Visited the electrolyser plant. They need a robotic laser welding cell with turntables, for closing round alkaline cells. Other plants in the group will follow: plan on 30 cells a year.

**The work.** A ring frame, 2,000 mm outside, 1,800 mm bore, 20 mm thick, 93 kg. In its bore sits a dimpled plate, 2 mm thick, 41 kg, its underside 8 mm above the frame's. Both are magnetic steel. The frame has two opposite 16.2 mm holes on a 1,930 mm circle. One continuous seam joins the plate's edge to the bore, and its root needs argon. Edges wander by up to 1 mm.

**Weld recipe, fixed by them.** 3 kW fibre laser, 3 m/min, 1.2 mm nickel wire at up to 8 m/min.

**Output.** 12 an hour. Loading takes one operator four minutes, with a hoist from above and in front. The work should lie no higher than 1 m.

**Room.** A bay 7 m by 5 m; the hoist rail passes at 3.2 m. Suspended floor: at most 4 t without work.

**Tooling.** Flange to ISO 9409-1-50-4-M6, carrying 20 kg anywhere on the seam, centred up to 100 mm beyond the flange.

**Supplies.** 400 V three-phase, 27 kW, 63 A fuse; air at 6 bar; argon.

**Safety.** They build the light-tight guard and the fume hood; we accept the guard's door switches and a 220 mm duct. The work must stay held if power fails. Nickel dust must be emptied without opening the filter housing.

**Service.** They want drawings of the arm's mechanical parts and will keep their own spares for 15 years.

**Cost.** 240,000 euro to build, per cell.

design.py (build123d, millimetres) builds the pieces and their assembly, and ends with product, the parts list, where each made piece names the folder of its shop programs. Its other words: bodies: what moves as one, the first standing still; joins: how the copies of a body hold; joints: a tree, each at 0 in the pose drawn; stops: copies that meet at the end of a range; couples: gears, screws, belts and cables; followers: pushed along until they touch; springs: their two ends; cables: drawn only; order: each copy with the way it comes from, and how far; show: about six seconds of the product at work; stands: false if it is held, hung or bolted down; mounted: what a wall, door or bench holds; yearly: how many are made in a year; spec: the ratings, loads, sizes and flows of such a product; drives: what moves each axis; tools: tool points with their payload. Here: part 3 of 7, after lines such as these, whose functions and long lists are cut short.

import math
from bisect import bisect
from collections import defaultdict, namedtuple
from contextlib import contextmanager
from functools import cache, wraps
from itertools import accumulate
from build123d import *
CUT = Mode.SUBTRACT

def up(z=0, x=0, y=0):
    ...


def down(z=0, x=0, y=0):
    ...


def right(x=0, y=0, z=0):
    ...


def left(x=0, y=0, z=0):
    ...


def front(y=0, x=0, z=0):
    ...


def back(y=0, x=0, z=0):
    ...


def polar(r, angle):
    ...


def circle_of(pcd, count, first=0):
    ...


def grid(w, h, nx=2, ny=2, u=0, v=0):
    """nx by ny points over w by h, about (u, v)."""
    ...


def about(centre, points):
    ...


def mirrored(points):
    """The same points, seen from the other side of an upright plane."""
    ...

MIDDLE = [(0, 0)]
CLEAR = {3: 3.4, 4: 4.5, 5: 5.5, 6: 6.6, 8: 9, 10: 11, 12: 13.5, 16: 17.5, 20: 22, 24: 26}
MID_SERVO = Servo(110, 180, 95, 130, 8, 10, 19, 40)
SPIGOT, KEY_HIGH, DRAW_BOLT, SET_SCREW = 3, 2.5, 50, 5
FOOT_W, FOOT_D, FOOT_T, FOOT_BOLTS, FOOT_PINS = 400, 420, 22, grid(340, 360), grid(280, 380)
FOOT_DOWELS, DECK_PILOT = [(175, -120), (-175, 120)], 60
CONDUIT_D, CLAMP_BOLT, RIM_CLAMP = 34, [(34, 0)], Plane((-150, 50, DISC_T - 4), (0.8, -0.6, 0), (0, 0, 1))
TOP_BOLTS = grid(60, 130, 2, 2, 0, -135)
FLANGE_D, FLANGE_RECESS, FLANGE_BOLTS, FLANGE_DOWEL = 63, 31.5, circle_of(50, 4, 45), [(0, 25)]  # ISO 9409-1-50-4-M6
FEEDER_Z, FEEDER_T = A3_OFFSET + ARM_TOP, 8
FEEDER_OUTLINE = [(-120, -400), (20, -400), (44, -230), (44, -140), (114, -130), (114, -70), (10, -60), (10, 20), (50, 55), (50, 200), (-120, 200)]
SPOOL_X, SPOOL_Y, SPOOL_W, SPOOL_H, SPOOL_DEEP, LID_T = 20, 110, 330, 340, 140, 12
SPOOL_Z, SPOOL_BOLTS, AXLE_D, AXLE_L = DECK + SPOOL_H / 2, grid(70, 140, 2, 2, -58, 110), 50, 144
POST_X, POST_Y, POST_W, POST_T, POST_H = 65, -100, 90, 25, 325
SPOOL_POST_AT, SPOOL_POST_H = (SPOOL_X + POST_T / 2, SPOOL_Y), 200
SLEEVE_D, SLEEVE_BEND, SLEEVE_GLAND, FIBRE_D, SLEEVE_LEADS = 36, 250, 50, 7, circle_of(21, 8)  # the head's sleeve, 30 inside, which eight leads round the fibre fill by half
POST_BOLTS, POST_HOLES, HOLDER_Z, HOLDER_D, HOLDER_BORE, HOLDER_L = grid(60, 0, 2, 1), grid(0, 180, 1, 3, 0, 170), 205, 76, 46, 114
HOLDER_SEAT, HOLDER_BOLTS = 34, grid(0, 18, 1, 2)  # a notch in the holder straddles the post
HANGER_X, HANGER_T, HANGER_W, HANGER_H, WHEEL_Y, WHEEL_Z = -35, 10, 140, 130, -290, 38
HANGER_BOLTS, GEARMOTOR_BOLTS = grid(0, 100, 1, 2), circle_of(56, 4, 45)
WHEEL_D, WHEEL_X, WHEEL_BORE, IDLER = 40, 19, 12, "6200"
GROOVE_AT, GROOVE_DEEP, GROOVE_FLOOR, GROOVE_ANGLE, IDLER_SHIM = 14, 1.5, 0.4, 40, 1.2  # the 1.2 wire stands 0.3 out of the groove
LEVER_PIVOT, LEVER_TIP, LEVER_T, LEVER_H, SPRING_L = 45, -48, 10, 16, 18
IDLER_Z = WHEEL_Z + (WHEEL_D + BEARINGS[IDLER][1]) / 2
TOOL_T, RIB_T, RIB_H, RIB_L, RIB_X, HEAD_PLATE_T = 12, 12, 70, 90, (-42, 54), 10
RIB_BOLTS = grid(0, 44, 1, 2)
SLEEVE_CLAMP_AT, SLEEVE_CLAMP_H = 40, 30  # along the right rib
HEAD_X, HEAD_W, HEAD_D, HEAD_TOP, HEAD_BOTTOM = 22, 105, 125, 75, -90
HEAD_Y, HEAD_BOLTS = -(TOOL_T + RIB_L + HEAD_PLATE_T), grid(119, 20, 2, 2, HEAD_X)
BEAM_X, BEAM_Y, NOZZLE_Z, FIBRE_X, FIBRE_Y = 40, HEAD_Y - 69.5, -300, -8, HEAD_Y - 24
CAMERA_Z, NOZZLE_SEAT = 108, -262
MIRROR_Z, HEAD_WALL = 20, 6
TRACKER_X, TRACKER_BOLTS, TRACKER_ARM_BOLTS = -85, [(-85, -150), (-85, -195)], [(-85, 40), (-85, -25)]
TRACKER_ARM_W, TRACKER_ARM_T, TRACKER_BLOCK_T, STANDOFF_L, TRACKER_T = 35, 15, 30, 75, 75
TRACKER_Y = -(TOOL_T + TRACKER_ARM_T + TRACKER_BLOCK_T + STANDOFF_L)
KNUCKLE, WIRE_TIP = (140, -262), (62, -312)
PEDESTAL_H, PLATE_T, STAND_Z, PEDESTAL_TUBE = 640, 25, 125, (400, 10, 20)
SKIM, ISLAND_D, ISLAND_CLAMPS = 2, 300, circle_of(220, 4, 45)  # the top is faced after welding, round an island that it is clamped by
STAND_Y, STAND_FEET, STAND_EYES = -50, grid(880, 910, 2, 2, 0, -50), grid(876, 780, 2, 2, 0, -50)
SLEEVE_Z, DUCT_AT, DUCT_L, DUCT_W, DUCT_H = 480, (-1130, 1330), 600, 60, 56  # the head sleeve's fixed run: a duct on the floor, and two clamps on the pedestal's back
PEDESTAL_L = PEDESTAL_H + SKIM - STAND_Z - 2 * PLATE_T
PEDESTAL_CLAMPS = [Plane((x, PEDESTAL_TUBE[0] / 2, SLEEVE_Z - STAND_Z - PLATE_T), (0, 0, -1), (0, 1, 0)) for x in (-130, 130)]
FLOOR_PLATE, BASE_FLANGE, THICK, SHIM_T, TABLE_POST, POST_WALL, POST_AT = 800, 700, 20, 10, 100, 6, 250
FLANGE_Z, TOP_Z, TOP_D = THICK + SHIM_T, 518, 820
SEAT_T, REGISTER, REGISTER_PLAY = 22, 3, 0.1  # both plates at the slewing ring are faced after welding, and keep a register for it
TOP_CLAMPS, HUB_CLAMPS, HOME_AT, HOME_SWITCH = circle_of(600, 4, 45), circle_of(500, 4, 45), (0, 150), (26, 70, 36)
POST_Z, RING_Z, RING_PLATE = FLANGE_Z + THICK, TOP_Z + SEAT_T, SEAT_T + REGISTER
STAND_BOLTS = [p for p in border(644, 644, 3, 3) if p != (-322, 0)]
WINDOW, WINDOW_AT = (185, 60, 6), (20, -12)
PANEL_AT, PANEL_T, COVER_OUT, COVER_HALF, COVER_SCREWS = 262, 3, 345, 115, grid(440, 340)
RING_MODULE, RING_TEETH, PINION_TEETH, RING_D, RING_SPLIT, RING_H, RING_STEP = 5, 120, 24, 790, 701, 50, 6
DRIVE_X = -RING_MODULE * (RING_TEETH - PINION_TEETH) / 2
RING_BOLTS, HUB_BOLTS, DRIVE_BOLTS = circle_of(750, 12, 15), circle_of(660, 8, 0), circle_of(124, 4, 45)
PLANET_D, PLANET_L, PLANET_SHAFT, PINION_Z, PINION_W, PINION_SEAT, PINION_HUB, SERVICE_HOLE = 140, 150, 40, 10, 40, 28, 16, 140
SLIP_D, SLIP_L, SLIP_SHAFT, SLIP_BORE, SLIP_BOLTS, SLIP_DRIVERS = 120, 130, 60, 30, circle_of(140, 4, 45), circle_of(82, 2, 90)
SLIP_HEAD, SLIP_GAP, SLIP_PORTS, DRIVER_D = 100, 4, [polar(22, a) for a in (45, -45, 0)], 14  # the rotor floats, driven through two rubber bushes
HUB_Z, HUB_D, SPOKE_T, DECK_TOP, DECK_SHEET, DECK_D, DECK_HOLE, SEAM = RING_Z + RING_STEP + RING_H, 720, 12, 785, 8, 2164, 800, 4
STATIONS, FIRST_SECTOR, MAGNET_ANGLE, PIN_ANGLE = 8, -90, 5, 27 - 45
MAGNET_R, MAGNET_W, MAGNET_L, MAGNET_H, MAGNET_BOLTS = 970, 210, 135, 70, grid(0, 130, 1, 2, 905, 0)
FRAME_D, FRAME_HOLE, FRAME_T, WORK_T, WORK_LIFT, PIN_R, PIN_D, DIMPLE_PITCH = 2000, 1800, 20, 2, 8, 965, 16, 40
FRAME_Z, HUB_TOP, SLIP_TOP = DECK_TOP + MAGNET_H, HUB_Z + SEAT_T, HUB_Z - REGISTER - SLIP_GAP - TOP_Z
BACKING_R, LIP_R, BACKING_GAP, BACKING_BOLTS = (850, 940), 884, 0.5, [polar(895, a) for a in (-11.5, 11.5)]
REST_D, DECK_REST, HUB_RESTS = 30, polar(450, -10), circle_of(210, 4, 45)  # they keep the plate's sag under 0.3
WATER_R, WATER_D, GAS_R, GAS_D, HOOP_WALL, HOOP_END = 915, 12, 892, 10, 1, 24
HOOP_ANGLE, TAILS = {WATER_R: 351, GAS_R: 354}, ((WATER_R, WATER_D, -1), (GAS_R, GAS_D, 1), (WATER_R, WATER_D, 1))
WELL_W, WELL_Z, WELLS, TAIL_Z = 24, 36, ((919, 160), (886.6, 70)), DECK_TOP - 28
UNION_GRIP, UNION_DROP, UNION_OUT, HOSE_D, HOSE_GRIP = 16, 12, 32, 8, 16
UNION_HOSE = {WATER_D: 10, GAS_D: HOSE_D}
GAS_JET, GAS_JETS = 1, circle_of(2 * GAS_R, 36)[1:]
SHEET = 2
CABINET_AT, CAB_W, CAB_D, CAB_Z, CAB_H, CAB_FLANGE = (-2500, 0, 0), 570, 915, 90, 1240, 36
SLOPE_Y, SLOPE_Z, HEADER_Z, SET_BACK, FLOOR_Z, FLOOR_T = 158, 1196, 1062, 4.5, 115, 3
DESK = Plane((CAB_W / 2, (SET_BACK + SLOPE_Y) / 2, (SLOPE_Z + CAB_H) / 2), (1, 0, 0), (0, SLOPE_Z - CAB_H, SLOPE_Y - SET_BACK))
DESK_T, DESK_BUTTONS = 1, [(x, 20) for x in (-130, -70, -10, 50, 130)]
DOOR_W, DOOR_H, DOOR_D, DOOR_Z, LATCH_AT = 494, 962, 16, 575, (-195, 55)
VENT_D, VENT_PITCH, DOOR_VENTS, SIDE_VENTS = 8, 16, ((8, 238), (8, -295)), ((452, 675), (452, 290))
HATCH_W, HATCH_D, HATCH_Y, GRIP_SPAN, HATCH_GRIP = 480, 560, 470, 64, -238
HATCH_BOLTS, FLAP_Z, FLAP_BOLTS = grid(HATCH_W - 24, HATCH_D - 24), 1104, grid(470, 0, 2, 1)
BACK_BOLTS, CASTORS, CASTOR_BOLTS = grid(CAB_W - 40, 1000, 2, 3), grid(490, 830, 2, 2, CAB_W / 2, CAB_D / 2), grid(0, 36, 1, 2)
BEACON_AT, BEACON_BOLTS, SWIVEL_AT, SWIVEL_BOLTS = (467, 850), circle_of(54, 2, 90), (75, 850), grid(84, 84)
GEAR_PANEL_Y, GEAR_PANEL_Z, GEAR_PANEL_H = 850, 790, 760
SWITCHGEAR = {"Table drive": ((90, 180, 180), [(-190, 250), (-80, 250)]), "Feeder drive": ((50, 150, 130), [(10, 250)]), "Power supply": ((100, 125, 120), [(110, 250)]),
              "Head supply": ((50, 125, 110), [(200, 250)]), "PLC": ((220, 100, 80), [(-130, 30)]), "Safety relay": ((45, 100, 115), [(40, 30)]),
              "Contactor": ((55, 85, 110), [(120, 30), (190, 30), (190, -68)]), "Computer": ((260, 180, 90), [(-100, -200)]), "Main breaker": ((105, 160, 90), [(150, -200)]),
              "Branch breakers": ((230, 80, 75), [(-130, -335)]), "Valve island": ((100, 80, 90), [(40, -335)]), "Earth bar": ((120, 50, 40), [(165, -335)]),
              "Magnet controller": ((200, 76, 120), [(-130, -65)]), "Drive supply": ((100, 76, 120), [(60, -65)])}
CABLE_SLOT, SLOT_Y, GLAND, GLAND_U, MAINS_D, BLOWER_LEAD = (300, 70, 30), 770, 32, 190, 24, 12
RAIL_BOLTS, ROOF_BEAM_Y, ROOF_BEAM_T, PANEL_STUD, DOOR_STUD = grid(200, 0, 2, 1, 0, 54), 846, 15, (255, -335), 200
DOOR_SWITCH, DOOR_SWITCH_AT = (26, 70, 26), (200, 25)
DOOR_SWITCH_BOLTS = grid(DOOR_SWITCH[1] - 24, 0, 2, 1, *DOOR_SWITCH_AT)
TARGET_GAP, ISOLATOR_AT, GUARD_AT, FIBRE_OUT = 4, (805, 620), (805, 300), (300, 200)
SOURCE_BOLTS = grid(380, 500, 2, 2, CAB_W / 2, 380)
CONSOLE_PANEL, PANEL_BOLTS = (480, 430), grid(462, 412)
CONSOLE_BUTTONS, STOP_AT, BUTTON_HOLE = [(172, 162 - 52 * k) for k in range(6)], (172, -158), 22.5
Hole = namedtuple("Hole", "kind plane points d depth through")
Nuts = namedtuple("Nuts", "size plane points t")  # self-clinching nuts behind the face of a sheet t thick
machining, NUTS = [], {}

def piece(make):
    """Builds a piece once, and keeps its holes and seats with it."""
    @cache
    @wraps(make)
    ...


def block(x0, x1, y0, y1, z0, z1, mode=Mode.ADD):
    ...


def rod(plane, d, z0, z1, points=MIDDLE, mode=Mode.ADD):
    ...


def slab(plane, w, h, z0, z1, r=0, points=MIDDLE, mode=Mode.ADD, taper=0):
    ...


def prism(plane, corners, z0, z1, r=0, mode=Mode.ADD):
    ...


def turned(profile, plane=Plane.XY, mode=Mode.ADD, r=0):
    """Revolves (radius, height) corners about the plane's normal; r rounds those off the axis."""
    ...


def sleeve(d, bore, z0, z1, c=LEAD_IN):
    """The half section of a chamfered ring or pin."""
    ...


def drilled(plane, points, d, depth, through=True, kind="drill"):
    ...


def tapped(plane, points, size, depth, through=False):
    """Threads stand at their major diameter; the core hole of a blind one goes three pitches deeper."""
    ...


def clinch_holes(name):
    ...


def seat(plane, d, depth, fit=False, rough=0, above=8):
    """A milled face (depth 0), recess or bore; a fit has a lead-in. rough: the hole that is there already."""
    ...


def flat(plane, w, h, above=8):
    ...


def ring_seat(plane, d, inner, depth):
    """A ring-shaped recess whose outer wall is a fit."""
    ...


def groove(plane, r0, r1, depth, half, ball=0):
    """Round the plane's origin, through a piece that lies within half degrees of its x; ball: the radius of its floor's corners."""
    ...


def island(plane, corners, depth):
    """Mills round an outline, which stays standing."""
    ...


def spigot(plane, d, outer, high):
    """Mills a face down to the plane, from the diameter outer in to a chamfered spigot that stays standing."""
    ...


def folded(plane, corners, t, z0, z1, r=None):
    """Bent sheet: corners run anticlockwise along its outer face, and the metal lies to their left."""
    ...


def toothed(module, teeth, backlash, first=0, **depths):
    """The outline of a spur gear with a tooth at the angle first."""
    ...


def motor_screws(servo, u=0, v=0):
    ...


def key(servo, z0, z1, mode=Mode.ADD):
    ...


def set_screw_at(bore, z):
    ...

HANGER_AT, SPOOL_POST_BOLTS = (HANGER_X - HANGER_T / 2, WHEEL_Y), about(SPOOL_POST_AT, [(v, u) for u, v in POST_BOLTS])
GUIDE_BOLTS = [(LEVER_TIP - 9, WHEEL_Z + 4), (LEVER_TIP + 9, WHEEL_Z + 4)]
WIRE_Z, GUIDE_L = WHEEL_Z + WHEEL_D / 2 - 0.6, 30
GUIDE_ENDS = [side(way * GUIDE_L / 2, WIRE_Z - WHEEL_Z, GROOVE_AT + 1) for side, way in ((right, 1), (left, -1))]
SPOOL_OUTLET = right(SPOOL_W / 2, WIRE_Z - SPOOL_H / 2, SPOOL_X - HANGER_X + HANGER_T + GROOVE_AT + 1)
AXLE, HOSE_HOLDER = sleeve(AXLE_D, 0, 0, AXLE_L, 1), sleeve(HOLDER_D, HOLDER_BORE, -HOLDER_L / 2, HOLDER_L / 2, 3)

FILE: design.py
@piece
def make_feeder_plate():
    top = up(FEEDER_T)
    with BuildPart() as plate:
        prism(up(), FEEDER_OUTLINE, 0, FEEDER_T, 10)
        slab(up(), 50, 100, 0, FEEDER_T, 12, [(-70, -135), (-55, 110)], CUT)
        drilled(top, TOP_BOLTS + about((POST_X, POST_Y), POST_BOLTS) + SPOOL_POST_BOLTS, CLEAR[6], FEEDER_T)
        drilled(top, about(HANGER_AT, HANGER_BOLTS), CLEAR[5], FEEDER_T)
        drilled(top, SPOOL_BOLTS, CLEAR[4], FEEDER_T)
    return plate.part


def tray(w, h, deep, t):
    """Sheet with four flanges that rise from z = 0; the corners stay open by a relief."""
    folded(front(), [(-w / 2, deep), (-w / 2, 0), (w / 2, 0), (w / 2, deep)], t, -h / 2 + 2 * t + 0.5, h / 2 - 2 * t - 0.5)
    folded(right(), [(-h / 2, deep), (-h / 2, 0), (h / 2, 0), (h / 2, deep)], t, -w / 2 + 2 * t + 0.5, w / 2 - 2 * t - 0.5)


NUTS["Spool case"] = [Nuts(4, front(-SPOOL_H / 2), [(SPOOL_Y - y, SPOOL_X - x) for x, y in SPOOL_BOLTS], SHEET)]


@piece
def make_spool_case():
    """It stands on its -y flange; z runs from the closed side toward the lid."""
    with BuildPart() as case:
        tray(SPOOL_W, SPOOL_H, SPOOL_DEEP, SHEET)
        drilled(up(SHEET), MIDDLE, CLEAR[8], SHEET)
        drilled(SPOOL_OUTLET, MIDDLE, BUTTON_HOLE, SHEET)
        clinch_holes("Spool case")
    return case.part


@piece
def make_spool_lid():
    with BuildPart() as lid:
        slab(up(), SPOOL_W, SPOOL_H, 0, LID_T, 4)
        slab(up(), SPOOL_W - 2 * SHEET - 0.8, SPOOL_H - 2 * SHEET - 0.8, -6, 0, 2)  # its lip keeps it from turning
        slab(up(), SPOOL_W - 9, SPOOL_H - 9, -6, LID_T - 3, 2, mode=CUT)
        prism(right(), [(SPOOL_H / 2 - 1, LID_T), (SPOOL_H / 2 - 1, 0), (SPOOL_H / 2 + 0.4, 0), (SPOOL_H / 2 + 0.4, -24), (SPOOL_H / 2 + 5, -24), (SPOOL_H / 2 + 5, LID_T)], -22, 22)  # finger tab
        with BuildSketch(up(LID_T - 6)) as bosses:
            with Locations(*grid(0, 150, 1, 2)):
                SlotOverall(236, 76)
        extrude(bosses.sketch, 4)
        with BuildSketch(up(LID_T)) as hollows:
            with Locations(*grid(0, 150, 1, 2)):
                SlotOverall(230, 70)
        extrude(hollows.sketch, -3, mode=CUT)
        rod(up(), AXLE_D + 14, AXLE_L + SHEET - SPOOL_DEEP, LID_T - 1)
        rod(up(), CLEAR[6], 0, LID_T, mode=CUT)
    return lid.part


@piece
def make_spool_axle():
    with BuildPart() as axle:
        turned(AXLE)
        tapped(down(), MIDDLE, 8, 26)
        tapped(up(AXLE_L), MIDDLE, 6, 16)
    return axle.part


@piece
def make_spool():
    with BuildPart() as spool:
        turned([(26, 19), (150, 19), (150, 23), (135, 23), (135, 118), (150, 118), (150, 122), (26, 122), (26, 116), (100, 116), (100, 25), (26, 25)])
        turned(sleeve(AXLE_D + 10, AXLE_D + 0.3, 0.25, AXLE_L - 0.25))
        rod(up(), 30, 0, AXLE_L, circle_of(130, 4), CUT)
    return spool.part


@piece
def make_post():
    with BuildPart() as post:
        slab(up(), POST_W, POST_T, 0, POST_H)
        tapped(down(), POST_BOLTS, 6, 16)
        tapped(up(POST_H), POST_BOLTS, 6, 16)
        drilled(left(-POST_W / 2, 0, HOLDER_Z), HOLDER_BOLTS, CLEAR[8], POST_W, kind="jig")
        drilled(front(-POST_T / 2), POST_HOLES, CLEAR[8], POST_T, kind="jig")
    return post.part


@piece
def make_spool_post():
    """It carries the spool's axle; the case is only a cover."""
    with BuildPart() as post:
        slab(up(), POST_W, POST_T, 0, SPOOL_POST_H)
        tapped(down(), POST_BOLTS, 6, 16)
        drilled(front(-POST_T / 2, 0, SPOOL_H / 2), MIDDLE, CLEAR[8], POST_T, kind="jig")
    return post.part


@piece
def make_sleeve_insert():
    with BuildPart() as insert:
        turned([(SLEEVE_D / 2, -40), (HOLDER_BORE / 2 + 0.2, -40), (HOLDER_BORE / 2 + 0.2, 0), (HOLDER_D / 2 - 6, 0), (HOLDER_D / 2 - 6, 5), (SLEEVE_D / 2 + 4, 14), (SLEEVE_D / 2, 14)])
    return insert.part


@piece
def make_post_cap():
    with BuildPart() as cap:
        slab(up(), 130, 70, 0, FEEDER_T, 12)
        drilled(up(FEEDER_T), POST_BOLTS, CLEAR[6], FEEDER_T)
        drilled(up(FEEDER_T), grid(96, 36), 14, FEEDER_T)
    return cap.part


@piece
def make_hose_holder():
    with BuildPart() as holder:
        turned(HOSE_HOLDER)
        flat(left(-HOLDER_SEAT), HOLDER_D, POST_T + 0.3, above=HOLDER_D / 2 - HOLDER_SEAT)
        tapped(left(-HOLDER_SEAT), [(v, u) for u, v in HOLDER_BOLTS], 8, HOLDER_SEAT - HOLDER_BORE / 2 + 4, through=True)
    return holder.part


@piece
def make_hanger():
    """u runs backward from the drive wheel, v up from the feeder plate; z = 0 faces the gearmotor."""
    with BuildPart() as hanger:
        prism(up(), [(-HANGER_W / 2, 0), (HANGER_W / 2, 0), (HANGER_W / 2, HANGER_H), (0, HANGER_H), (-HANGER_W / 2, HANGER_H - 40)], -HANGER_T, 0, 6)
        seat(up(0, 0, WHEEL_Z), 35, HANGER_T + 0.5, fit=True, above=1)
        drilled(up(), about((0, WHEEL_Z), GEARMOTOR_BOLTS), CLEAR[4], HANGER_T)
        tapped(up(), [(LEVER_PIVOT, IDLER_Z)], 6, HANGER_T, through=True)
        tapped(up(), GUIDE_BOLTS + mirrored(GUIDE_BOLTS), 4, HANGER_T, through=True)
        tapped(front(0, 0, -HANGER_T / 2), [(v, u) for u, v in HANGER_BOLTS], 5, 12)
    return hanger.part


DRIVE_WHEEL = [(WHEEL_BORE / 2, 0), (10.5, 0), (11, 0.5), (11, 8.2), (11.8, 9), (WHEEL_D / 2 - 0.5, 9), (WHEEL_D / 2, 9.5), (WHEEL_D / 2, WHEEL_X - 0.5), (WHEEL_D / 2 - 0.5, WHEEL_X), (WHEEL_BORE / 2, WHEEL_X)]


@piece
def make_drive_wheel():
    with BuildPart() as wheel:
        turned(DRIVE_WHEEL)
        floor, mouth = WHEEL_D / 2 - GROOVE_DEEP, GROOVE_FLOOR / 2 + (GROOVE_DEEP + 1) * math.tan(math.radians(GROOVE_ANGLE / 2))
        turned([(floor, GROOVE_AT - GROOVE_FLOOR / 2), (WHEEL_D / 2 + 1, GROOVE_AT - mouth), (WHEEL_D / 2 + 1, GROOVE_AT + mouth), (floor, GROOVE_AT + GROOVE_FLOOR / 2)], mode=CUT)
        tapped(set_screw_at(WHEEL_BORE, 4.5), MIDDLE, 4, SET_SCREW + 0.4, through=True)
    return wheel.part


@piece
def make_lever():
    with BuildPart() as lever:
        slab(up(), LEVER_PIVOT - LEVER_TIP + LEVER_H, LEVER_H, 0, LEVER_T, 5, [((LEVER_PIVOT + LEVER_TIP) / 2, 0)])
        drilled(up(LEVER_T), [(LEVER_PIVOT, 0)], 8.05, LEVER_T, kind="ream")
        tapped(up(LEVER_T), MIDDLE, 10, LEVER_T, through=True)
        drilled(back(LEVER_H / 2, LEVER_TIP, LEVER_T / 2), MIDDLE, 6, LEVER_H)
    return lever.part


@piece
def make_wire_guide():
    with BuildPart() as guide:
        slab(up(), GUIDE_L, 28, 0, 20, 1, [(0, 10)])
        drilled(up(20), [(u - LEVER_TIP, v - WHEEL_Z) for u, v in GUIDE_BOLTS], CLEAR[4], 20)
        tapped(back(24, 0, LEVER_T / 2), MIDDLE, 5, 12)
        drilled(GUIDE_ENDS[0], MIDDLE, 3, GUIDE_L)
        for end in GUIDE_ENDS:
            tapped(end, MIDDLE, 5, 7)
    return guide.part


@piece
def make_guide_fitting(tip):
    """The tip that ends 9 from the nip, or the socket that grips a liner."""
    with BuildPart() as fitting:
        turned([(0.8, -5), (2.5, -5), (2.5, 0), (3.5, 0), *([(3.5, 16), (1.2, 24), (0.8, 24)] if tip else [(4, 1), (4, 16), (2, 16), (2, 4), (0.8, 4)])])
        machining.append(Hole("stud", up(), MIDDLE, 5, 5, False))
    return fitting.part


@piece
def make_wire_eye():
    with BuildPart() as eye:
        turned([(10, -14), (11, -14), (11, 0), (14, 0), (14, 4), (6, 8), (6, 20), (2, 20), (2, 6), (1, 6), (1, 0), (4, -9)])
        machining.append(Hole("stud", up(), MIDDLE, 22, 14, False))
    return eye.part


@piece
def make_gearmotor():
    with BuildPart() as case:
        slab(up(), 52, 52, -24, 0, 6)
        rod(up(), 50, -110, -24)
        slab(up(), 60, 60, -125, -110, 6)
        rod(up(), 35, 0, 4)
        rod(up(), WHEEL_BORE + 0.06, -30, 4, mode=CUT)
        rod(up(), 30.1, -40.05, -29.95, mode=CUT)
        tapped(up(), GEARMOTOR_BOLTS, 4, 12)
    return case.part


@piece
def make_gearmotor_end():
    with BuildPart() as motor:
        slab(up(), 60, 60, -212, -125, 12)
    return motor.part


@piece
def make_gearmotor_shaft():
    with BuildPart() as shaft:
        rod(up(), WHEEL_BORE, -35, HANGER_T + WHEEL_X + 1)
        rod(up(), 30, -40, -30)
    return shaft.part


# ================================================================ tool
RIB_HOLES = [p for x in RIB_X for p in about((x, 0), RIB_BOLTS)]
RIB_DOWELS, SLEEVE_CLAMP = [(x, 0) for x in RIB_X], Plane((RIB_T / 2, 0, SLEEVE_CLAMP_AT), (0, 0, 1), (1, 0, 0))
CENTRING_RING = [(10, -3), (17.5, -3), (18, -2.5), (18, 0), (FLANGE_RECESS / 2 + 0.025, 0), (FLANGE_RECESS / 2 + 0.025, TOOL_T - 0.5), (FLANGE_RECESS / 2 - 0.01, TOOL_T),
                 (FLANGE_RECESS / 2 - 0.01, TOOL_T + 4.5), (FLANGE_RECESS / 2 - 0.5, TOOL_T + 5), (10, TOOL_T + 5)]
BEZEL, DRAWER, KNIFE = front(HEAD_Y - HEAD_D, HEAD_X - 4, 34), front(HEAD_Y - HEAD_D, HEAD_X, -54), front(BEAM_Y - 14, BEAM_X, -227)
KNIFE_SCREW, KNUCKLE_SCREW = down(-35), left(HEAD_X + HEAD_W / 2 + 4, BEAM_Y, KNUCKLE[1] + 9)


@piece
def make_tool_plate():
    top = up(TOOL_T)
    with BuildPart() as plate:
        slab(up(), 172, 108, 0, TOOL_T, 8, [(-22, 8)])
        drilled(top, [*FLANGE_BOLTS, *RIB_HOLES], CLEAR[6], TOOL_T)
        drilled(top, FLANGE_DOWEL, 6, TOOL_T, kind="ream")
        drilled(top, RIB_DOWELS, 4, TOOL_T, kind="ream")
        seat(top, FLANGE_RECESS, TOOL_T + 0.5, fit=True, above=1)
        tapped(top, TRACKER_ARM_BOLTS, 6, TOOL_T, through=True)
    return plate.part


@piece
def make_tool_rib():
    with BuildPart() as rib:
        slab(up(), RIB_T, RIB_H, 0, RIB_L)
        tapped(down(), RIB_BOLTS, 6, 16)
        tapped(up(RIB_L), RIB_BOLTS, 6, 16)
        for end in (down(), up(RIB_L)):
            drilled(end, MIDDLE, 4, 8, False, "ream")
        tapped(SLEEVE_CLAMP, CLAMP_BOLT, 6, RIB_T, through=True)
    return rib.part


@piece
def make_centring_ring():  # for the recess of ISO 9409-1-50-4-M6
    with BuildPart() as ring:
        turned(CENTRING_RING)
    return ring.part

@piece
def make_head_plate():
    top, bolts = up(HEAD_PLATE_T), RIB_HOLES
    with BuildPart() as plate:
        slab(up(), 146, 84, 0, HEAD_PLATE_T, 6, [(18, 0)])
        drilled(top, bolts, 11, 6.2, False, "counterbore")
        drilled(top.offset(-6.2), bolts, CLEAR[6], HEAD_PLATE_T - 6.2)
        tapped(top, HEAD_BOLTS, 5, HEAD_PLATE_T, through=True)
        drilled(top, RIB_DOWELS, 4, HEAD_PLATE_T, kind="ream")
    return plate.part


@piece
def make_tracker_arm():
    with BuildPart() as arm:
        block(TRACKER_X - TRACKER_ARM_W / 2, TRACKER_X + TRACKER_ARM_W / 2, -215, 62, 0, TRACKER_ARM_T)
        drilled(up(TRACKER_ARM_T), TRACKER_ARM_BOLTS + TRACKER_BOLTS, CLEAR[6], TRACKER_ARM_T, kind="jig")
    return arm.part


@piece
def make_tracker_block():
    with BuildPart() as spacer:
        slab(up(), 62, 92, 0, TRACKER_BLOCK_T, 5, [(TRACKER_X + 4, -178)])
        drilled(up(TRACKER_BLOCK_T), TRACKER_BOLTS, CLEAR[6], TRACKER_BLOCK_T)
    return spacer.part


@piece
def make_tracker():
    with BuildPart() as case:
        prism(front(TRACKER_Y), [(-140, -48), (-76, -44), (-62, -104), (-12, -112), (-12, -211), (-96, -211), (-140, -122)], 0, TRACKER_T, 8)
        fillet(case.edges().group_by(Axis.Y)[0], 5)
        tapped(back(TRACKER_Y), mirrored(TRACKER_BOLTS), 6, 14)
    return case.part


@piece
def make_tracker_shield():
    with BuildPart() as shield:
        prism(front(TRACKER_Y), [(-12, -120), (4, -120), (4, -268), (-8, -268), (-36, -222), (-78, -222), (-78, -211), (-12, -211)], 10, TRACKER_T - 8)
    return shield.part


@piece
def make_head():
    """The wobble head's housing, with fibre socket, camera tube, nozzle tube, water fittings and the stay of the wire nozzle."""
    x0, x1, y1 = HEAD_X - HEAD_W / 2, HEAD_X + HEAD_W / 2, HEAD_Y - HEAD_D
    beam = up(0, BEAM_X, BEAM_Y)
    with BuildPart() as head:
        block(x0, x1, HEAD_Y, y1, HEAD_BOTTOM, HEAD_TOP)
        chamfer(head.edges().filter_by(Axis.Z), 3)
        slab(front(HEAD_Y), 132, 48, 0, 8, 4, [(HEAD_X, 0)])
        turned([(0, HEAD_TOP), (20, HEAD_TOP), (20, 120), (18, 122), (18, 165), (19.5, 166), (19.5, 186), (12, 188), (12, 196), (0, 196)], up(0, FIBRE_X, FIBRE_Y))
        rod(beam, 30, HEAD_TOP, CAMERA_Z)
        rod(beam, 25, CAMERA_Z, CAMERA_Z + 4)
        rod(beam, 24, NOZZLE_SEAT - 8, NOZZLE_SEAT)
        machining.extend([Hole("stud", beam.offset(CAMERA_Z + 4), MIDDLE, 25, 4, False), Hole("stud", beam.offset(NOZZLE_SEAT), MIDDLE, 24, 8, False)])
        slab(beam, 56, 56, HEAD_BOTTOM - 22, HEAD_BOTTOM, 5)
        slab(beam, 96, 90, HEAD_BOTTOM - 28, HEAD_BOTTOM - 18, 12, [(14, -8)])
        turned([(0, HEAD_BOTTOM - 22), (22, HEAD_BOTTOM - 22), (15, -140), (15, NOZZLE_SEAT), (0, NOZZLE_SEAT)], beam)
        rod(right(x1, BEAM_Y - 30, 0), 14, -2, 22, [(0, 52), (30, 52)])
        slab(right(x1, BEAM_Y - 20, -62), 56, 44, -2, 38, 12)
        rod(up(0, x1 + 14, BEAM_Y), 10, KNUCKLE[1], -80)
        block(x0 + HEAD_WALL, x1 - HEAD_WALL, HEAD_Y - HEAD_WALL, y1 + HEAD_WALL, HEAD_BOTTOM + 8, HEAD_TOP - 8, CUT)
        rod(up(0, FIBRE_X, FIBRE_Y), 18, 40, 200, mode=CUT)
        rod(beam, 18, NOZZLE_Z, CAMERA_Z + 4, mode=CUT)
        drilled(front(HEAD_Y - 8), HEAD_BOLTS, 5.2, 8)
        tapped(DRAWER, MIDDLE, 4, HEAD_WALL, through=True)
    return head.part


@piece
def make_galvo(reach):
    """The mirror's middle is the origin; the motor stands on the wall, reach along z."""
    with BuildPart() as galvo:
        turned(sleeve(22, 6.06, 14, reach))
        rod(up(), 12.1, 19.95, 30.05, mode=CUT)
    return galvo.part


@piece
def make_galvo_mirror():
    with BuildPart() as rotor:
        rod(up(), 6, 10, 32)
        rod(up(), 12, 20, 30)
        prism(up(), [(-7, -8.5), (8.5, 7), (7, 8.5), (-8.5, -7)], -11, 11)
    return rotor.part


@piece
def make_box(w, d, h, r=0):
    """A plain bought part that stands on z = 0."""
    with BuildPart() as part:
        slab(up(), w, d, 0, h, r)
    return part.part


@piece
def make_bezel(w, h, t, rim):
    with BuildPart() as bezel:
        slab(up(), w, h, 0, t, 4)
        slab(up(), w - 2 * rim, h - 2 * rim, t - 3, t, mode=CUT)
    return bezel.part


@piece
def make_lens_drawer():
    with BuildPart() as drawer:
        slab(up(), 56, 26, 0, 6, 3)
        drilled(up(6), MIDDLE, CLEAR[4], 6)
    return drawer.part


@piece
def make_nozzle(d, tip, length, thread):
    with BuildPart() as nozzle:
        turned([(thread / 2 - 3, 0), (d / 2, 0), (d / 2, 0.4 * length), (tip / 2, length), (tip / 2 - 2, length)])
        drilled(down(), MIDDLE, thread, 9, False, "tap")
    return nozzle.part


@piece
def make_camera():
    with BuildPart() as camera:
        slab(up(), 60, 60, 0, 76, 14)
        drilled(down(), MIDDLE, 25, 5, False, "tap")  # C-mount
    return camera.part


@piece
def make_air_knife():
    with BuildPart() as knife:
        turned(sleeve(64, 0, -8, 34, 6))
        rod(front(), 42, -12, 12, [(0, -14)])
        rod(front(), 30, -40, 40, [(0, -14)], CUT)
        tapped(KNIFE_SCREW, MIDDLE, 4, 6, through=True)
    return knife.part


@piece
def make_knuckle():
    """The clamp that sets the wire's angle, on the end of the head's stay."""
    with BuildPart() as knuckle:
        rod(front(BEAM_Y, *KNUCKLE), 50, -16, 16)
        block(HEAD_X + HEAD_W / 2 + 4, KNUCKLE[0], BEAM_Y - 8, BEAM_Y + 8, KNUCKLE[1], KNUCKLE[1] + 18)
        rod(up(0, HEAD_X + HEAD_W / 2 + 14, BEAM_Y), 10, KNUCKLE[1], KNUCKLE[1] + 18, mode=CUT)
        rod(front(BEAM_Y, *KNUCKLE), 24, 16, 30)
        rod(wire_plane(), 24.4, 0, 40, mode=CUT)
        rod(wire_plane(), 12, 0, 8)
        rod(wire_plane(), 6, -60, 8, mode=CUT)
        tapped(KNUCKLE_SCREW, MIDDLE, 4, 5, through=True)
        machining.append(Hole("stud", wire_plane().offset(8), MIDDLE, 12, 8, False))
    return knuckle.part


def wire_plane():
    way = Vector(WIRE_TIP[0] - KNUCKLE[0], 0, WIRE_TIP[1] - KNUCKLE[1]).normalized()
    return Plane(Vector(KNUCKLE[0], BEAM_Y, KNUCKLE[1]) + way * 20, (0, 1, 0), way)


# ================================================================ pedestal
@piece
def make_pedestal_foot():
    with BuildPart() as foot:
        slab(up(), 990, 990, 0, PLATE_T, 60, [(0, STAND_Y)])
        drilled(up(PLATE_T), STAND_EYES, 50, PLATE_T)
        drilled(up(PLATE_T), MIDDLE, 120, PLATE_T)
        drilled(up(PLATE_T), grid(966, 500, 2, 2, 0, -12), 12, PLATE_T)
        tapped(up(PLATE_T), STAND_FEET, 24, PLATE_T, through=True)
    return foot.part


@piece
def make_box_tube(w, wall, r, length):
    with BuildPart() as tube:
        slab(up(), w, w, 0, length, r)
        slab(up(), w - 2 * wall, w - 2 * wall, 0, length, r - wall, mode=CUT)
    return tube.part


@piece
def make_pedestal_column():
    with BuildPart() as column:
        add(make_box_tube(*PEDESTAL_TUBE, PEDESTAL_L))
        for plane in PEDESTAL_CLAMPS:
            tapped(plane, CLAMP_BOLT, 6, PEDESTAL_TUBE[1], through=True)
    return column.part


@piece
def make_floor_duct():
    with BuildPart() as duct:
        slab(up(), DUCT_L, DUCT_W + 60, 0, 2)
        slab(up(), DUCT_L, DUCT_W, 0, DUCT_H)
        slab(up(), DUCT_L, DUCT_W - 4, 0, DUCT_H - 2, mode=CUT)
        rod(up(), CLEAR[8], 0, 2, grid(DUCT_L - 80, DUCT_W + 34), CUT)
    return duct.part


@piece
def make_pedestal_top():
    with BuildPart() as top:
        slab(up(), 600, 560, 0, PLATE_T, points=[(0, -12)])
        chamfer(top.edges().filter_by(Axis.Z), 62)
        fillet(top.edges().filter_by(Axis.Z), 30)
        drilled(up(PLATE_T), MIDDLE, 120, PLATE_T)
        drilled(up(PLATE_T), ISLAND_CLAMPS, CLEAR[6], PLATE_T, kind="clamp")
        spigot(face := up(PLATE_T - SKIM), ISLAND_D, 780, SKIM)
        tapped(face, FOOT_BOLTS, 16, PLATE_T - SKIM, through=True)
        drilled(face, FOOT_DOWELS, 10, PLATE_T - SKIM, kind="ream")
    return top.part


@piece
def make_machine_foot():
    with BuildPart() as foot:
        turned([(0, 0), (55, 0), (55, 48), (44, 62), (22, 66), (22, STAND_Z - 20), (30, STAND_Z - 20), (30, STAND_Z), (12, STAND_Z), (12, STAND_Z + PLATE_T - 2), (0, STAND_Z + PLATE_T - 2)])
        rod(up(), CLEAR[12], 0, 70, circle_of(80, 2), CUT)  # for floor anchors
        rod(up(), 24, 44, 70, circle_of(80, 2), CUT)
        machining.append(Hole("stud", up(STAND_Z + PLATE_T - 2), MIDDLE, 24, PLATE_T - 2, False))
    return foot.part


# ================================================================ turntables
CABLE_PLATE_BOLTS, HOME_BOLTS = [(-334, -40), (-334, 140)], grid(HOME_SWITCH[1] - 24, 0, 2, 1, *HOME_AT)


@piece
def make_floor_plate():
    with BuildPart() as plate:
        slab(up(), FLOOR_PLATE, FLOOR_PLATE, 0, THICK, 25)
        slab(up(), 380, 380, 0, THICK, 30, mode=CUT)
        drilled(up(THICK), grid(FLOOR_PLATE - 60, FLOOR_PLATE - 60), CLEAR[20], THICK)
        tapped(up(THICK), STAND_BOLTS, 12, THICK, through=True)
    return plate.part


@piece
def make_shim():
    with BuildPart() as shim:
        slab(up(), 56, 56, 0, SHIM_T, 4)
        drilled(up(SHIM_T), MIDDLE, CLEAR[12], SHIM_T)
    return shim.part


@piece
def make_base_flange():
    with BuildPart() as flange:
        slab(up(), BASE_FLANGE, BASE_FLANGE, 0, THICK, 15)
        slab(up(), 380, 380, 0, THICK, 30, mode=CUT)
        drilled(up(THICK), STAND_BOLTS, CLEAR[12], THICK)
        tapped(up(THICK), CABLE_PLATE_BOLTS, 10, THICK, through=True)
    return flange.part


@piece
def make_cable_plate():
    with BuildPart() as plate:
        slab(up(), 76, 310, 0, THICK, 6, [(-344, 45)])
        drilled(up(THICK), CABLE_PLATE_BOLTS, CLEAR[10], THICK)
    return plate.part


@piece
def make_table_post(drilled_for_cover):
    with BuildPart() as post:
        add(make_box_tube(TABLE_POST, POST_WALL, 2 * POST_WALL, TOP_Z - POST_Z))
        if drilled_for_cover:
            tapped(left(-TABLE_POST / 2, 0, (TOP_Z - POST_Z) / 2), grid(60, 340), 5, POST_WALL, through=True)
    return post.part


@piece
def make_side_panel():
    with BuildPart() as panel:
        slab(up(), 2 * POST_AT - TABLE_POST, TOP_Z - POST_Z, 0, PANEL_T)
        slab(up(), *WINDOW[:2], 0, PANEL_T, WINDOW[2], [WINDOW_AT], CUT)
    return panel.part


@piece
def make_drive_cover():
    """z runs up from the middle of the cover's screws."""
    seat_x, half = -POST_AT - TABLE_POST / 2 - SHEET, 190
    with BuildPart() as cover:
        folded(up(), [(seat_x, 236), (seat_x, COVER_HALF), (-COVER_OUT, COVER_HALF), (-COVER_OUT, -COVER_HALF), (seat_x, -COVER_HALF), (seat_x, -236)], SHEET, -half, half + 40)
        drilled(left(seat_x), COVER_SCREWS, CLEAR[5], SHEET)
        slab(front(-COVER_HALF, (seat_x - COVER_OUT) / 2, -80), 16, 80, -SHEET - 1, 1, 7, mode=CUT)
    return cover.part


@piece
def make_top_plate():
    top, face = up(RING_PLATE), up(SEAT_T)
    with BuildPart() as plate:
        rod(up(), TOP_D, 0, RING_PLATE)
        drilled(top, MIDDLE, SLIP_HEAD + 6, RING_PLATE)
        drilled(top, TOP_CLAMPS, CLEAR[6], RING_PLATE, kind="clamp")
        spigot(face, RING_SPLIT + 0.2 - REGISTER_PLAY, TOP_D + 2, REGISTER)
        seat(up(RING_PLATE, DRIVE_X), PLANET_D + 4, REGISTER, rough=94, above=1)
        seat(up(SEAT_T, DRIVE_X), 100, SEAT_T + 0.5, fit=True, rough=94, above=1)
        drilled(face, about((DRIVE_X, 0), DRIVE_BOLTS), CLEAR[8], SEAT_T)
        drilled(top, [*SLIP_BOLTS, HOME_AT], CLEAR[6], RING_PLATE)
        drilled(top, HOME_BOLTS, CLEAR[4], RING_PLATE)
        tapped(face, RING_BOLTS, 12, SEAT_T, through=True)
    return plate.part


def race_shape(play):
    r = RING_SPLIT / 2 + play
    return [(0, RING_STEP - 10 * play), (r, RING_STEP - 10 * play), (r, 18 - play), (r + 10, 28), (r, 38 + play), (r, RING_STEP + RING_H), (0, RING_STEP + RING_H)]


@piece
def make_slewing_outer():
    with BuildPart() as ring:
        turned(sleeve(RING_D, RING_SPLIT + 0.2, 0, RING_H, 2))
        turned(race_shape(0.1), mode=CUT)
        drilled(up(RING_H), RING_BOLTS, CLEAR[12], RING_H)
    return ring.part


@piece
def make_slewing_inner():
    with BuildPart() as ring:
        turned(race_shape(0))
        extrude(toothed(RING_MODULE, RING_TEETH, -0.2, 180, tip=1.25, root=0.9), RING_STEP + RING_H, dir=(0, 0, 1), mode=CUT)
        tapped(up(RING_STEP + RING_H), HUB_BOLTS, 12, 26)
    return ring.part


PINION_BLANK = [(PLANET_SHAFT / 2, -PINION_HUB), (32, -PINION_HUB), (32, -1), (33, 0), ((PINION_TEETH / 2 + 1) * RING_MODULE, 0), ((PINION_TEETH / 2 + 1) * RING_MODULE, PINION_W), (28, PINION_W), (28, PINION_SEAT), (PLANET_SHAFT / 2, PINION_SEAT)]
PINION_KEY, PINION_BACKLASH = (12, PLANET_SHAFT / 2 + 3.3), 0.2


@piece
def make_table_pinion():
    with BuildPart() as pinion:
        turned(PINION_BLANK)
        extrude(up(-PINION_HUB) * toothed(RING_MODULE, PINION_TEETH, PINION_BACKLASH, tip=1.01), PINION_HUB + PINION_W, dir=(0, 0, 1), mode=Mode.INTERSECT)
        block(0, PINION_KEY[1], -PINION_KEY[0] / 2, PINION_KEY[0] / 2, -PINION_HUB, PINION_SEAT, CUT)
    return pinion.part


@piece
def make_planetary():
    with BuildPart() as case:
        rod(up(), PLANET_D, 20 - PLANET_L, 0)
        slab(up(), 120, 120, -PLANET_L, 30 - PLANET_L, 8)
        rod(up(), 100, 0, 12)
        rod(up(), 50.1, -20, 12, mode=CUT)
        rod(up(), 110.1, -80.05, -19.95, mode=CUT)
        rod(up(), 40.1, -PLANET_L, -80, mode=CUT)
        rod(up(), 60.1, -104.05, -91.95, mode=CUT)
        rod(up(), MID_SERVO.spigot, -PLANET_L, SPIGOT + 1 - PLANET_L, mode=CUT)
        tapped(up(), DRIVE_BOLTS, 8, 18)
        tapped(down(-PLANET_L), motor_screws(MID_SERVO), 8, 18)
    return case.part


@piece
def make_planetary_output():
    shoulder, end = SEAT_T + PINION_Z - PINION_HUB, SEAT_T + PINION_Z + PINION_SEAT - 1
    with BuildPart() as shaft:
        turned([(0, -80), (55, -80), (55, -20), (25, -20), (25, shoulder), (PLANET_SHAFT / 2 - 0.015, shoulder), (PLANET_SHAFT / 2 - 0.015, end), (0, end)])
        block(0, PINION_KEY[1] - 0.3, -PINION_KEY[0] / 2, PINION_KEY[0] / 2, shoulder + 2, end - 2)
        tapped(up(end), MIDDLE, 10, 24)
    return shaft.part


@piece
def make_planetary_input():
    with BuildPart() as hub:
        rod(up(), 40, 8 - PLANET_L, -80.5)
        rod(up(), 60, -104, -92)
        rod(up(), MID_SERVO.shaft, -PLANET_L, MID_SERVO.shaft_length + 1 - PLANET_L, mode=CUT)
        key(MID_SERVO, -PLANET_L, MID_SERVO.shaft_length - PLANET_L, CUT)
    return hub.part


@piece
def make_slip_stator():
    with BuildPart() as stator:
        rod(up(), SLIP_D, -SLIP_L, 0)
        rod(up(), 160, -14, 0)
        rod(up(), SLIP_SHAFT + 0.1, -SLIP_L, 0, mode=CUT)
        rod(up(), 90.1, 9.95 - SLIP_L, -19.95, mode=CUT)
        tapped(up(), SLIP_BOLTS, 6, 14, through=True)
    return stator.part


@piece
def make_slip_rotor():
    with BuildPart() as rotor:
        rod(up(), SLIP_SHAFT, -SLIP_L, SLIP_TOP)
        rod(up(), 90, 10 - SLIP_L, -20)
        turned(sleeve(SLIP_HEAD, 0, SLIP_TOP - 20, SLIP_TOP))
        rod(up(), SLIP_BORE, -SLIP_L, SLIP_TOP, mode=CUT)
        rod(up(SLIP_TOP), 8, -12, 0, SLIP_PORTS, CUT)  # push-in ports: water out, water back, argon
        tapped(up(SLIP_TOP), SLIP_DRIVERS, 5, 14)
    return rotor.part


MANIFOLD_BOLTS, MAGNET_PORT = grid(70, 0, 2, 1, 220, 0), right(MAGNET_R, 45, 22)


@piece
def make_hub_plate():
    top = up(SEAT_T)
    with BuildPart() as plate:
        rod(up(), HUB_D, -REGISTER, SEAT_T)
        drilled(top, MIDDLE, SLIP_SHAFT, RING_PLATE)
        drilled(top, [(DRIVE_X, 0)], SERVICE_HOLE, RING_PLATE)  # the pinion comes out here
        drilled(top, SLIP_DRIVERS, DRIVER_D, RING_PLATE)
        drilled(top, HUB_BOLTS, CLEAR[12], RING_PLATE)
        drilled(top, HUB_RESTS, CLEAR[10], RING_PLATE)
        drilled(top, HUB_CLAMPS, CLEAR[6], RING_PLATE, kind="clamp")
        tapped(top, MANIFOLD_BOLTS, 6, RING_PLATE, through=True)
        tapped(top, [HOME_AT], 10, RING_PLATE, through=True)
        ring_seat(down(-REGISTER), RING_SPLIT + REGISTER_PLAY, RING_MODULE * (RING_TEETH - 4), REGISTER)
    return plate.part


@piece
def make_manifold():
    with BuildPart() as manifold:
        slab(up(), 90, 50, 0, 30, 3, [(220, 0)])
        slab(up(), 16, 44, 30, 70, 2, grid(20, 0, 2, 1, 220, 0))
        drilled(up(30), MANIFOLD_BOLTS, CLEAR[6], 30)
    return manifold.part


@piece
def make_spoke():
    high, tip = DECK_TOP - DECK_SHEET - HUB_TOP, DECK_D / 2 - 50
    with BuildPart() as spoke:
        prism(up(), [(60, 0), (HUB_D / 2, 0), (tip, high - 25), (tip, high), (DECK_HOLE / 2 - 20, high), (60, 50)], -SPOKE_T / 2, SPOKE_T / 2)
        drilled(up(SPOKE_T / 2, 450, 90), MIDDLE, 60, SPOKE_T)
    return spoke.part


def deck_bolts():
    """Of a magnet, the backing segments on both sides of it, and a rest."""
    turns = [(p, MAGNET_ANGLE) for p in MAGNET_BOLTS] + [(p, MAGNET_ANGLE - math.copysign(180 / STATIONS, p[1])) for p in BACKING_BOLTS]
    return [tuple(Vector(p).rotate(Axis.Z, angle))[:2] for p, angle in turns] + [DECK_REST]


@piece
def make_deck_sector():
    """An eighth of the deck, about +x, with a slot that lets the rim take up heat."""
    half = 180 / STATIONS
    apex = SEAM / 2 / math.sin(math.radians(half))
    with BuildPart() as sector:
        with BuildSketch() as outline:
            Circle(DECK_D / 2)
            Circle(DECK_HOLE / 2, mode=CUT)
            Polygon((apex, 0), *about((apex, 0), [polar(DECK_D, -half), polar(DECK_D, half)]), align=None, mode=Mode.INTERSECT)
            with Locations((DECK_D / 2, 0)):
                SlotOverall(260, DECK_SHEET, mode=CUT)
        extrude(outline.sketch, DECK_SHEET)
        drilled(up(DECK_SHEET), deck_bolts(), CLEAR[10], DECK_SHEET)
        for r, d, hand in TAILS:
            drilled(up(DECK_SHEET), [tuple(Vector(tail_at(r, d, hand)).rotate(Axis.Z, MAGNET_ANGLE - half))[:2]], d + 4, DECK_SHEET)
        drilled(up(DECK_SHEET), [polar(PIN_R, PIN_ANGLE)], PIN_D, DECK_SHEET, kind="ream")
    return sector.part


@piece
def make_backing(well):
    """Between two magnets, about +x. Its lip backs the plate's edge and leads the heat to the water ring, which lies in heat-conducting paste;
    lip, plate and frame shut the argon in under the seam. Segments and magnets are shimmed level to a dial gauge."""
    half, top = 180 / STATIONS, MAGNET_H + WORK_LIFT
    apex = (MAGNET_W / 2 + BACKING_GAP) / math.sin(math.radians(half))
    with BuildPart() as backing:
        with BuildSketch() as outline:
            Circle(BACKING_R[1])
            Circle(BACKING_R[0], mode=CUT)
            Polygon((apex, 0), *about((apex, 0), [polar(DECK_D, -half), polar(DECK_D, half)]), align=None, mode=Mode.INTERSECT)
        extrude(outline.sketch, top)
        groove(up(top), LIP_R, BACKING_R[1] + 2, WORK_LIFT, 18)
        groove(up(MAGNET_H), GAS_R - GAS_D / 2 - 0.5, GAS_R + GAS_D / 2 + 0.5, GAS_D, 18)
        groove(up(MAGNET_H), WATER_R - WATER_D / 2 - 0.1, WATER_R + WATER_D / 2 + 0.1, WATER_D, 18, WATER_D / 2)
        tapped(down(), BACKING_BOLTS, 10, 16)
        if well:
            for x, long in WELLS:
                flat(up(WELL_Z, x), WELL_W, long, above=top - WELL_Z)
            for r, d, hand in TAILS:
                drilled(up(WELL_Z), [tail_at(r, d, hand)], d + 0.5, WELL_Z)  # sealed with silicone round the tail
    return backing.part


@piece
def make_rest(length):
    with BuildPart() as rest:
        rod(up(), REST_D, 0, length)
        tapped(down(), MIDDLE, 10, 18)
    return rest.part


@piece
def make_magnet(port):
    """It carries the frame, and on its raised pole the plate's edge; the water and gas rings lie in its grooves."""
    inner = MAGNET_R - MAGNET_L
    with BuildPart() as magnet:
        block(inner, MAGNET_R, -MAGNET_W / 2, MAGNET_W / 2, 10, MAGNET_H)
        block(inner + 6, MAGNET_R - 6, 6 - MAGNET_W / 2, MAGNET_W / 2 - 6, 0, 10)
        with BuildSketch(up(MAGNET_H)) as pole:
            Circle(LIP_R)
            with Locations((inner + MAGNET_L / 2, 0)):
                Rectangle(MAGNET_L, MAGNET_W, mode=Mode.INTERSECT)
        extrude(pole.sketch, WORK_LIFT)
        for r, d in ((WATER_R, WATER_D), (GAS_R, GAS_D)):
            turned([(r - d / 2 - 0.5, MAGNET_H - d), (r + d / 2 + 0.5, MAGNET_H - d), (r + d / 2 + 0.5, MAGNET_H + 1), (r - d / 2 - 0.5, MAGNET_H + 1)], mode=CUT)
        tapped(down(), MAGNET_BOLTS, 10, 20)
        if port:  # a spare gas take-off, which nothing is connected to
            tapped(MAGNET_PORT, MIDDLE, 10, 10)
    return magnet.part


def hoop_end(r, beyond=0):
    """The end of the first straight of an open ring whose gap lies on +x, or a point beyond it, and the heading from there into the ring."""
    angle = (360 - HOOP_ANGLE[r]) / 2
    heading = Vector(*polar(1, angle + 90))
    return Vector(*polar(r, angle)) - heading * (HOOP_END + beyond), heading


def tail_at(r, d, hand=1):
    """Where a tail stands, after its bend of two diameters' radius."""
    corner, _ = hoop_end(r, 2 * d)
    return corner.X, hand * corner.Y


def tail_drop(d):
    return FRAME_Z - d / 2 - TAIL_Z


@piece
def make_hoop(r, d):
    """The water ring has a tail at each end; the gas ring's far end is plugged."""
    end, _ = hoop_end(r)
    with BuildPart() as hoop:
        with BuildLine() as way:
            arc = CenterArc((0, 0), r, (360 - HOOP_ANGLE[r]) / 2, HOOP_ANGLE[r])
            for hand, root in ((1, arc @ 0), (-1, arc @ 1)):
                straight = Line(root, (end.X, hand * end.Y))
                if (r, d, hand) in TAILS:
                    bend = TangentArc(straight @ 1, (*tail_at(r, d, hand), -2 * d), tangent=straight % 1)
                    Line(bend @ 1, (*tail_at(r, d, hand), -tail_drop(d)))
        with BuildSketch(up(-tail_drop(d), *tail_at(r, d))) as bore:
            Circle(d / 2)
            Circle(d / 2 - HOOP_WALL, mode=CUT)
        sweep(bore.sketch, way.wire())
        if r == GAS_R:
            drilled(up(d / 2), GAS_JETS, GAS_JET, HOOP_WALL + 0.5, kind="jig")
    return hoop.part


@piece
def make_union(d):
    """An elbow whose nut swages a ferrule onto the tail, which ends at z = 0; the hose is pushed in from -x."""
    outlet, hose = left(0, 0, -UNION_DROP), UNION_HOSE[d]
    with BuildPart() as union:
        with BuildSketch(up(4)) as nut:
            RegularPolygon(d / 2 + 3.5, 6, major_radius=False)
        extrude(nut.sketch, UNION_GRIP - 4)
        turned(sleeve(d + 6, 0, -UNION_DROP - 9, 5))
        turned(sleeve(hose + 6, 0, 0, UNION_OUT), outlet)
        rod(up(), d, 0, UNION_GRIP, mode=CUT)
        rod(up(), d - 2 * HOOP_WALL, -UNION_DROP - 5, 0, mode=CUT)
        rod(outlet, hose - 2, 0, UNION_OUT, mode=CUT)
        rod(outlet, hose, UNION_OUT - HOSE_GRIP, UNION_OUT, mode=CUT)
    return union.part


PIN_SPIGOT, DIAMOND = DECK_SHEET - 1, [(6, 0), (0, 9.5), (-6, 0), (0, -9.5)]
LOCATING_PIN = [(0, -PIN_SPIGOT), (PIN_D / 2 - 0.5, -PIN_SPIGOT), (PIN_D / 2 - 0.02, 0.5 - PIN_SPIGOT), (PIN_D / 2 - 0.02, 0), (11.5, 0), (12, 0.5), (12, 12), (10, 14), (10, MAGNET_H - 1), (PIN_D / 2 - 0.1, MAGNET_H), (PIN_D / 2 - 0.1, MAGNET_H + FRAME_T - 5), (4, MAGNET_H + FRAME_T), (0, MAGNET_H + FRAME_T)]


@piece
def make_locating_pin(diamond):
    """The second pin is relieved along the line of the two, which leaves the frame's holes 1.2 either way."""
    with BuildPart() as pin:
        turned(LOCATING_PIN)
        tapped(down(-PIN_SPIGOT), MIDDLE, 8, 18)
        if diamond:
            island(up(MAGNET_H + FRAME_T), DIAMOND, FRAME_T + 1)
    return pin.part


@piece
def make_work_frame():
    with BuildPart() as frame:
        turned(sleeve(FRAME_D, FRAME_HOLE, 0, FRAME_T, 1))
        rod(up(), PIN_D + 0.2, 0, FRAME_T, [polar(PIN_R, FIRST_SECTOR + 45 + PIN_ANGLE + 180 * k) for k in (0, 1)], CUT)
        rod(up(), 22, 0, FRAME_T, [polar(950, a) for a in (17, 50, 85, 180, -81)], CUT)
    return frame.part


@piece
def make_work_plate():
    rows = range(-30, 31)
    spots = [(x, y) for j in rows for i in rows if math.hypot(x := DIMPLE_PITCH * (i + j % 2 / 2), y := DIMPLE_PITCH * j * math.sqrt(0.75)) < FRAME_HOLE / 2 - 40]
    corners = [Vector(*polar(1, 60 * k)) for k in range(6)]
    rim, feet, faces = Wire.make_circle(FRAME_HOLE / 2 - 0.2, up(WORK_T)), [], []
    for x, y in spots:
        foot, apex = [Vector(x, y, WORK_T) + c * 11 for c in corners], Vector(x, y, WORK_T + 4)
        feet.append(Wire.make_polygon(foot))
        faces += [Face(Wire.make_polygon([a, b, apex])) for a, b in zip(foot, foot[1:] + foot[:1])]
    blank = Solid.make_cylinder(FRAME_HOLE / 2 - 0.2, WORK_T).faces().sort_by(Axis.Z)
    return Solid(Shell([*blank[:2], Face(rim, feet), *faces]))


# ================================================================ control cabinet
HEADER, HATCH = front(SET_BACK, CAB_W / 2, FLAP_Z), up(CAB_H, CAB_W / 2, HATCH_Y)
SIDES = {1: "left side", -1: "right side"}
NUTS |= {name.capitalize(): [Nuts(5, back(CAB_D, hand * CAB_W / 2, (CAB_Z + CAB_H) / 2), [p for p in BACK_BOLTS if hand * p[0] > 0], SHEET)] for hand, name in SIDES.items()}
NUTS |= {"Cabinet roof": [Nuts(4, HATCH, HATCH_BOLTS, SHEET), Nuts(4, HEADER, FLAP_BOLTS, SHEET)], "Console front": [Nuts(4, up(SHEET), PANEL_BOLTS, SHEET)]}


def vent_fields(plane, centres, columns, rows, t):
    rod(plane, VENT_D, -t - 1, 1, [p for u, v in centres for p in grid(VENT_PITCH * (columns - 1), VENT_PITCH * (rows - 1), columns, rows, u, v)], CUT)


@piece
def make_cabinet_side(hand):
    """hand is 1 for the left side and -1 for the right."""
    with BuildPart() as side:
        folded(up(), [(CAB_FLANGE, CAB_D), (0, CAB_D), (0, 0), (CAB_FLANGE, 0)], SHEET, CAB_Z, CAB_H)
        prism(right(), [(-1, SLOPE_Z), (SET_BACK, SLOPE_Z), (SLOPE_Y, CAB_H), (SLOPE_Y, CAB_H + 1), (-1, CAB_H + 1)], -1, CAB_FLANGE + 1, mode=CUT)
        if hand < 0:
            mirror(about=Plane.YZ, mode=Mode.REPLACE)
            drilled(right(), [ISOLATOR_AT, GUARD_AT], BUTTON_HOLE, SHEET)
        clinch_holes(SIDES[hand].capitalize())
        vent_fields(right(max(hand, 0) * SHEET), SIDE_VENTS, 24, 11, SHEET)
    return side.part


@piece
def make_cabinet_roof():
    top = up(CAB_H)
    with BuildPart() as roof:
        folded(right(), [(CAB_D - SET_BACK, CAB_H - 30), (CAB_D - SET_BACK, CAB_H), (SLOPE_Y, CAB_H), (SET_BACK, SLOPE_Z), (SET_BACK, HEADER_Z)], SHEET, SHEET, CAB_W - SHEET)
        slab(HATCH, HATCH_W - 50, HATCH_D - 50, -SHEET, 0, 10, mode=CUT)
        slab(HEADER, 440, 44, -SHEET, 0, 6, mode=CUT)
        drilled(DESK, DESK_BUTTONS, BUTTON_HOLE, SHEET)
        drilled(top, [SWIVEL_AT], 44, SHEET)
        drilled(top, [BEACON_AT], 14, SHEET)
        drilled(top, about(SWIVEL_AT, SWIVEL_BOLTS), CLEAR[8], SHEET)
        drilled(top, about(BEACON_AT, BEACON_BOLTS), CLEAR[4], SHEET)
        clinch_holes("Cabinet roof")
    return roof.part


@piece
def make_roof_beam():
    """It takes the swing arm's moment into both sides."""
    top = up(ROOF_BEAM_T)
    with BuildPart() as beam:
        slab(up(), CAB_W - 2 * SHEET, 120, 0, ROOF_BEAM_T, 3, [(CAB_W / 2, ROOF_BEAM_Y)])
        drilled(top, [SWIVEL_AT], 44, ROOF_BEAM_T)
        drilled(top, [BEACON_AT], 70, ROOF_BEAM_T)
        drilled(top, about(SWIVEL_AT, SWIVEL_BOLTS), CLEAR[8], ROOF_BEAM_T)
    return beam.part


@piece
def make_cabinet_floor():
    with BuildPart() as floor:
        folded(right(), [(CAB_D - SET_BACK, CAB_Z), (CAB_D - SET_BACK, FLOOR_Z), (SET_BACK, FLOOR_Z), (SET_BACK, CAB_Z)], FLOOR_T, SHEET, CAB_W - SHEET)
        drilled(up(FLOOR_Z), [p for at in CASTORS for p in about(at, [(v, u) for u, v in CASTOR_BOLTS])] + SOURCE_BOLTS, CLEAR[6], FLOOR_T)
        drilled(up(FLOOR_Z), DOOR_SWITCH_BOLTS + about((CAB_W / 2, SLOT_Y), RAIL_BOLTS), CLEAR[4], FLOOR_T)
        drilled(up(FLOOR_Z), [(CAB_W / 2 + GLAND_U, SLOT_Y)], GLAND + 0.5, FLOOR_T)
        slab(up(), *CABLE_SLOT[:2], FLOOR_Z - FLOOR_T, FLOOR_Z, CABLE_SLOT[2], [(CAB_W / 2, SLOT_Y)], CUT)
    return floor.part


@piece
def make_slot_grommet(w, h, r):
    with BuildPart() as grommet:
        for lip, z0, z1, mode in ((4, 0, 3, Mode.ADD), (0, -FLOOR_T, 0, Mode.ADD), (1, -FLOOR_T - 2, -FLOOR_T, Mode.ADD), (-4, -FLOOR_T - 2, 3, CUT)):
            slab(up(), w + 2 * lip, h + 2 * lip, z0, z1, r + lip, mode=mode)
    return grommet.part


@piece
def make_relief_rail():
    """The leads that leave by the slot are tied to its comb."""
    with BuildPart() as rail:
        prism(right(), [(44, 0), (64, 0), (64, 30), (14, 30), (14, 24), (44, 24)], -145, 145)
        slab(up(), 5, 16, 24, 30, points=grid(260, 0, 14, 1, 0, 20), mode=CUT)
        tapped(down(), [(u, -v) for u, v in RAIL_BOLTS], 4, 10)
    return rail.part


def switchgear_bolts(name):
    (_, h, _), places = SWITCHGEAR[name]
    return [p for u, v in places for p in grid(0, h - 24, 1, 2, u, v)]

@piece
def make_gear_panel():
    half = CAB_W / 2 - SHEET
    with BuildPart() as panel:
        folded(front(), [(half, -25), (half, 0), (-half, 0), (-half, -25)], SHEET, -GEAR_PANEL_H / 2, GEAR_PANEL_H / 2)
        drilled(up(), [p for name in SWITCHGEAR for p in switchgear_bolts(name)], CLEAR[4], SHEET)
    return panel.part


@piece
def make_cover_plate(w, h, screws, size, grip=None):
    """A flat cover with its screw holes, and those of a grip."""
    with BuildPart() as cover:
        slab(up(), w, h, 0, SHEET, 4)
        drilled(up(SHEET), list(screws), CLEAR[size], SHEET)
        if grip:
            drilled(up(SHEET), list(grip), CLEAR[4], SHEET)
    return cover.part


BACK_GLAND = (CAB_W / 2 - FIBRE_OUT[0], FIBRE_OUT[1] - (CAB_Z + CAB_H) / 2)


@piece
def make_back_cover():
    with BuildPart() as cover:
        slab(up(), CAB_W - 8, CAB_H - CAB_Z, 0, SHEET, 4)
        drilled(up(SHEET), BACK_BOLTS, CLEAR[5], SHEET)
        drilled(up(SHEET), [BACK_GLAND], SLEEVE_GLAND + 0.5, SHEET)
    return cover.part


@piece
def make_door_target():
    """Spot-welded inside the door; its flag stands before the switch."""
    face, top = DOOR_SWITCH_AT[1] - DOOR_SWITCH[0] / 2 - TARGET_GAP - SHEET, FLOOR_Z + DOOR_SWITCH[2] + 9
    with BuildPart() as target:
        folded(right(), [(SHEET - DOOR_D, top + 30), (SHEET - DOOR_D, top), (face, top), (face, FLOOR_Z + 3)], SHEET, -30, 30)
    return target.part
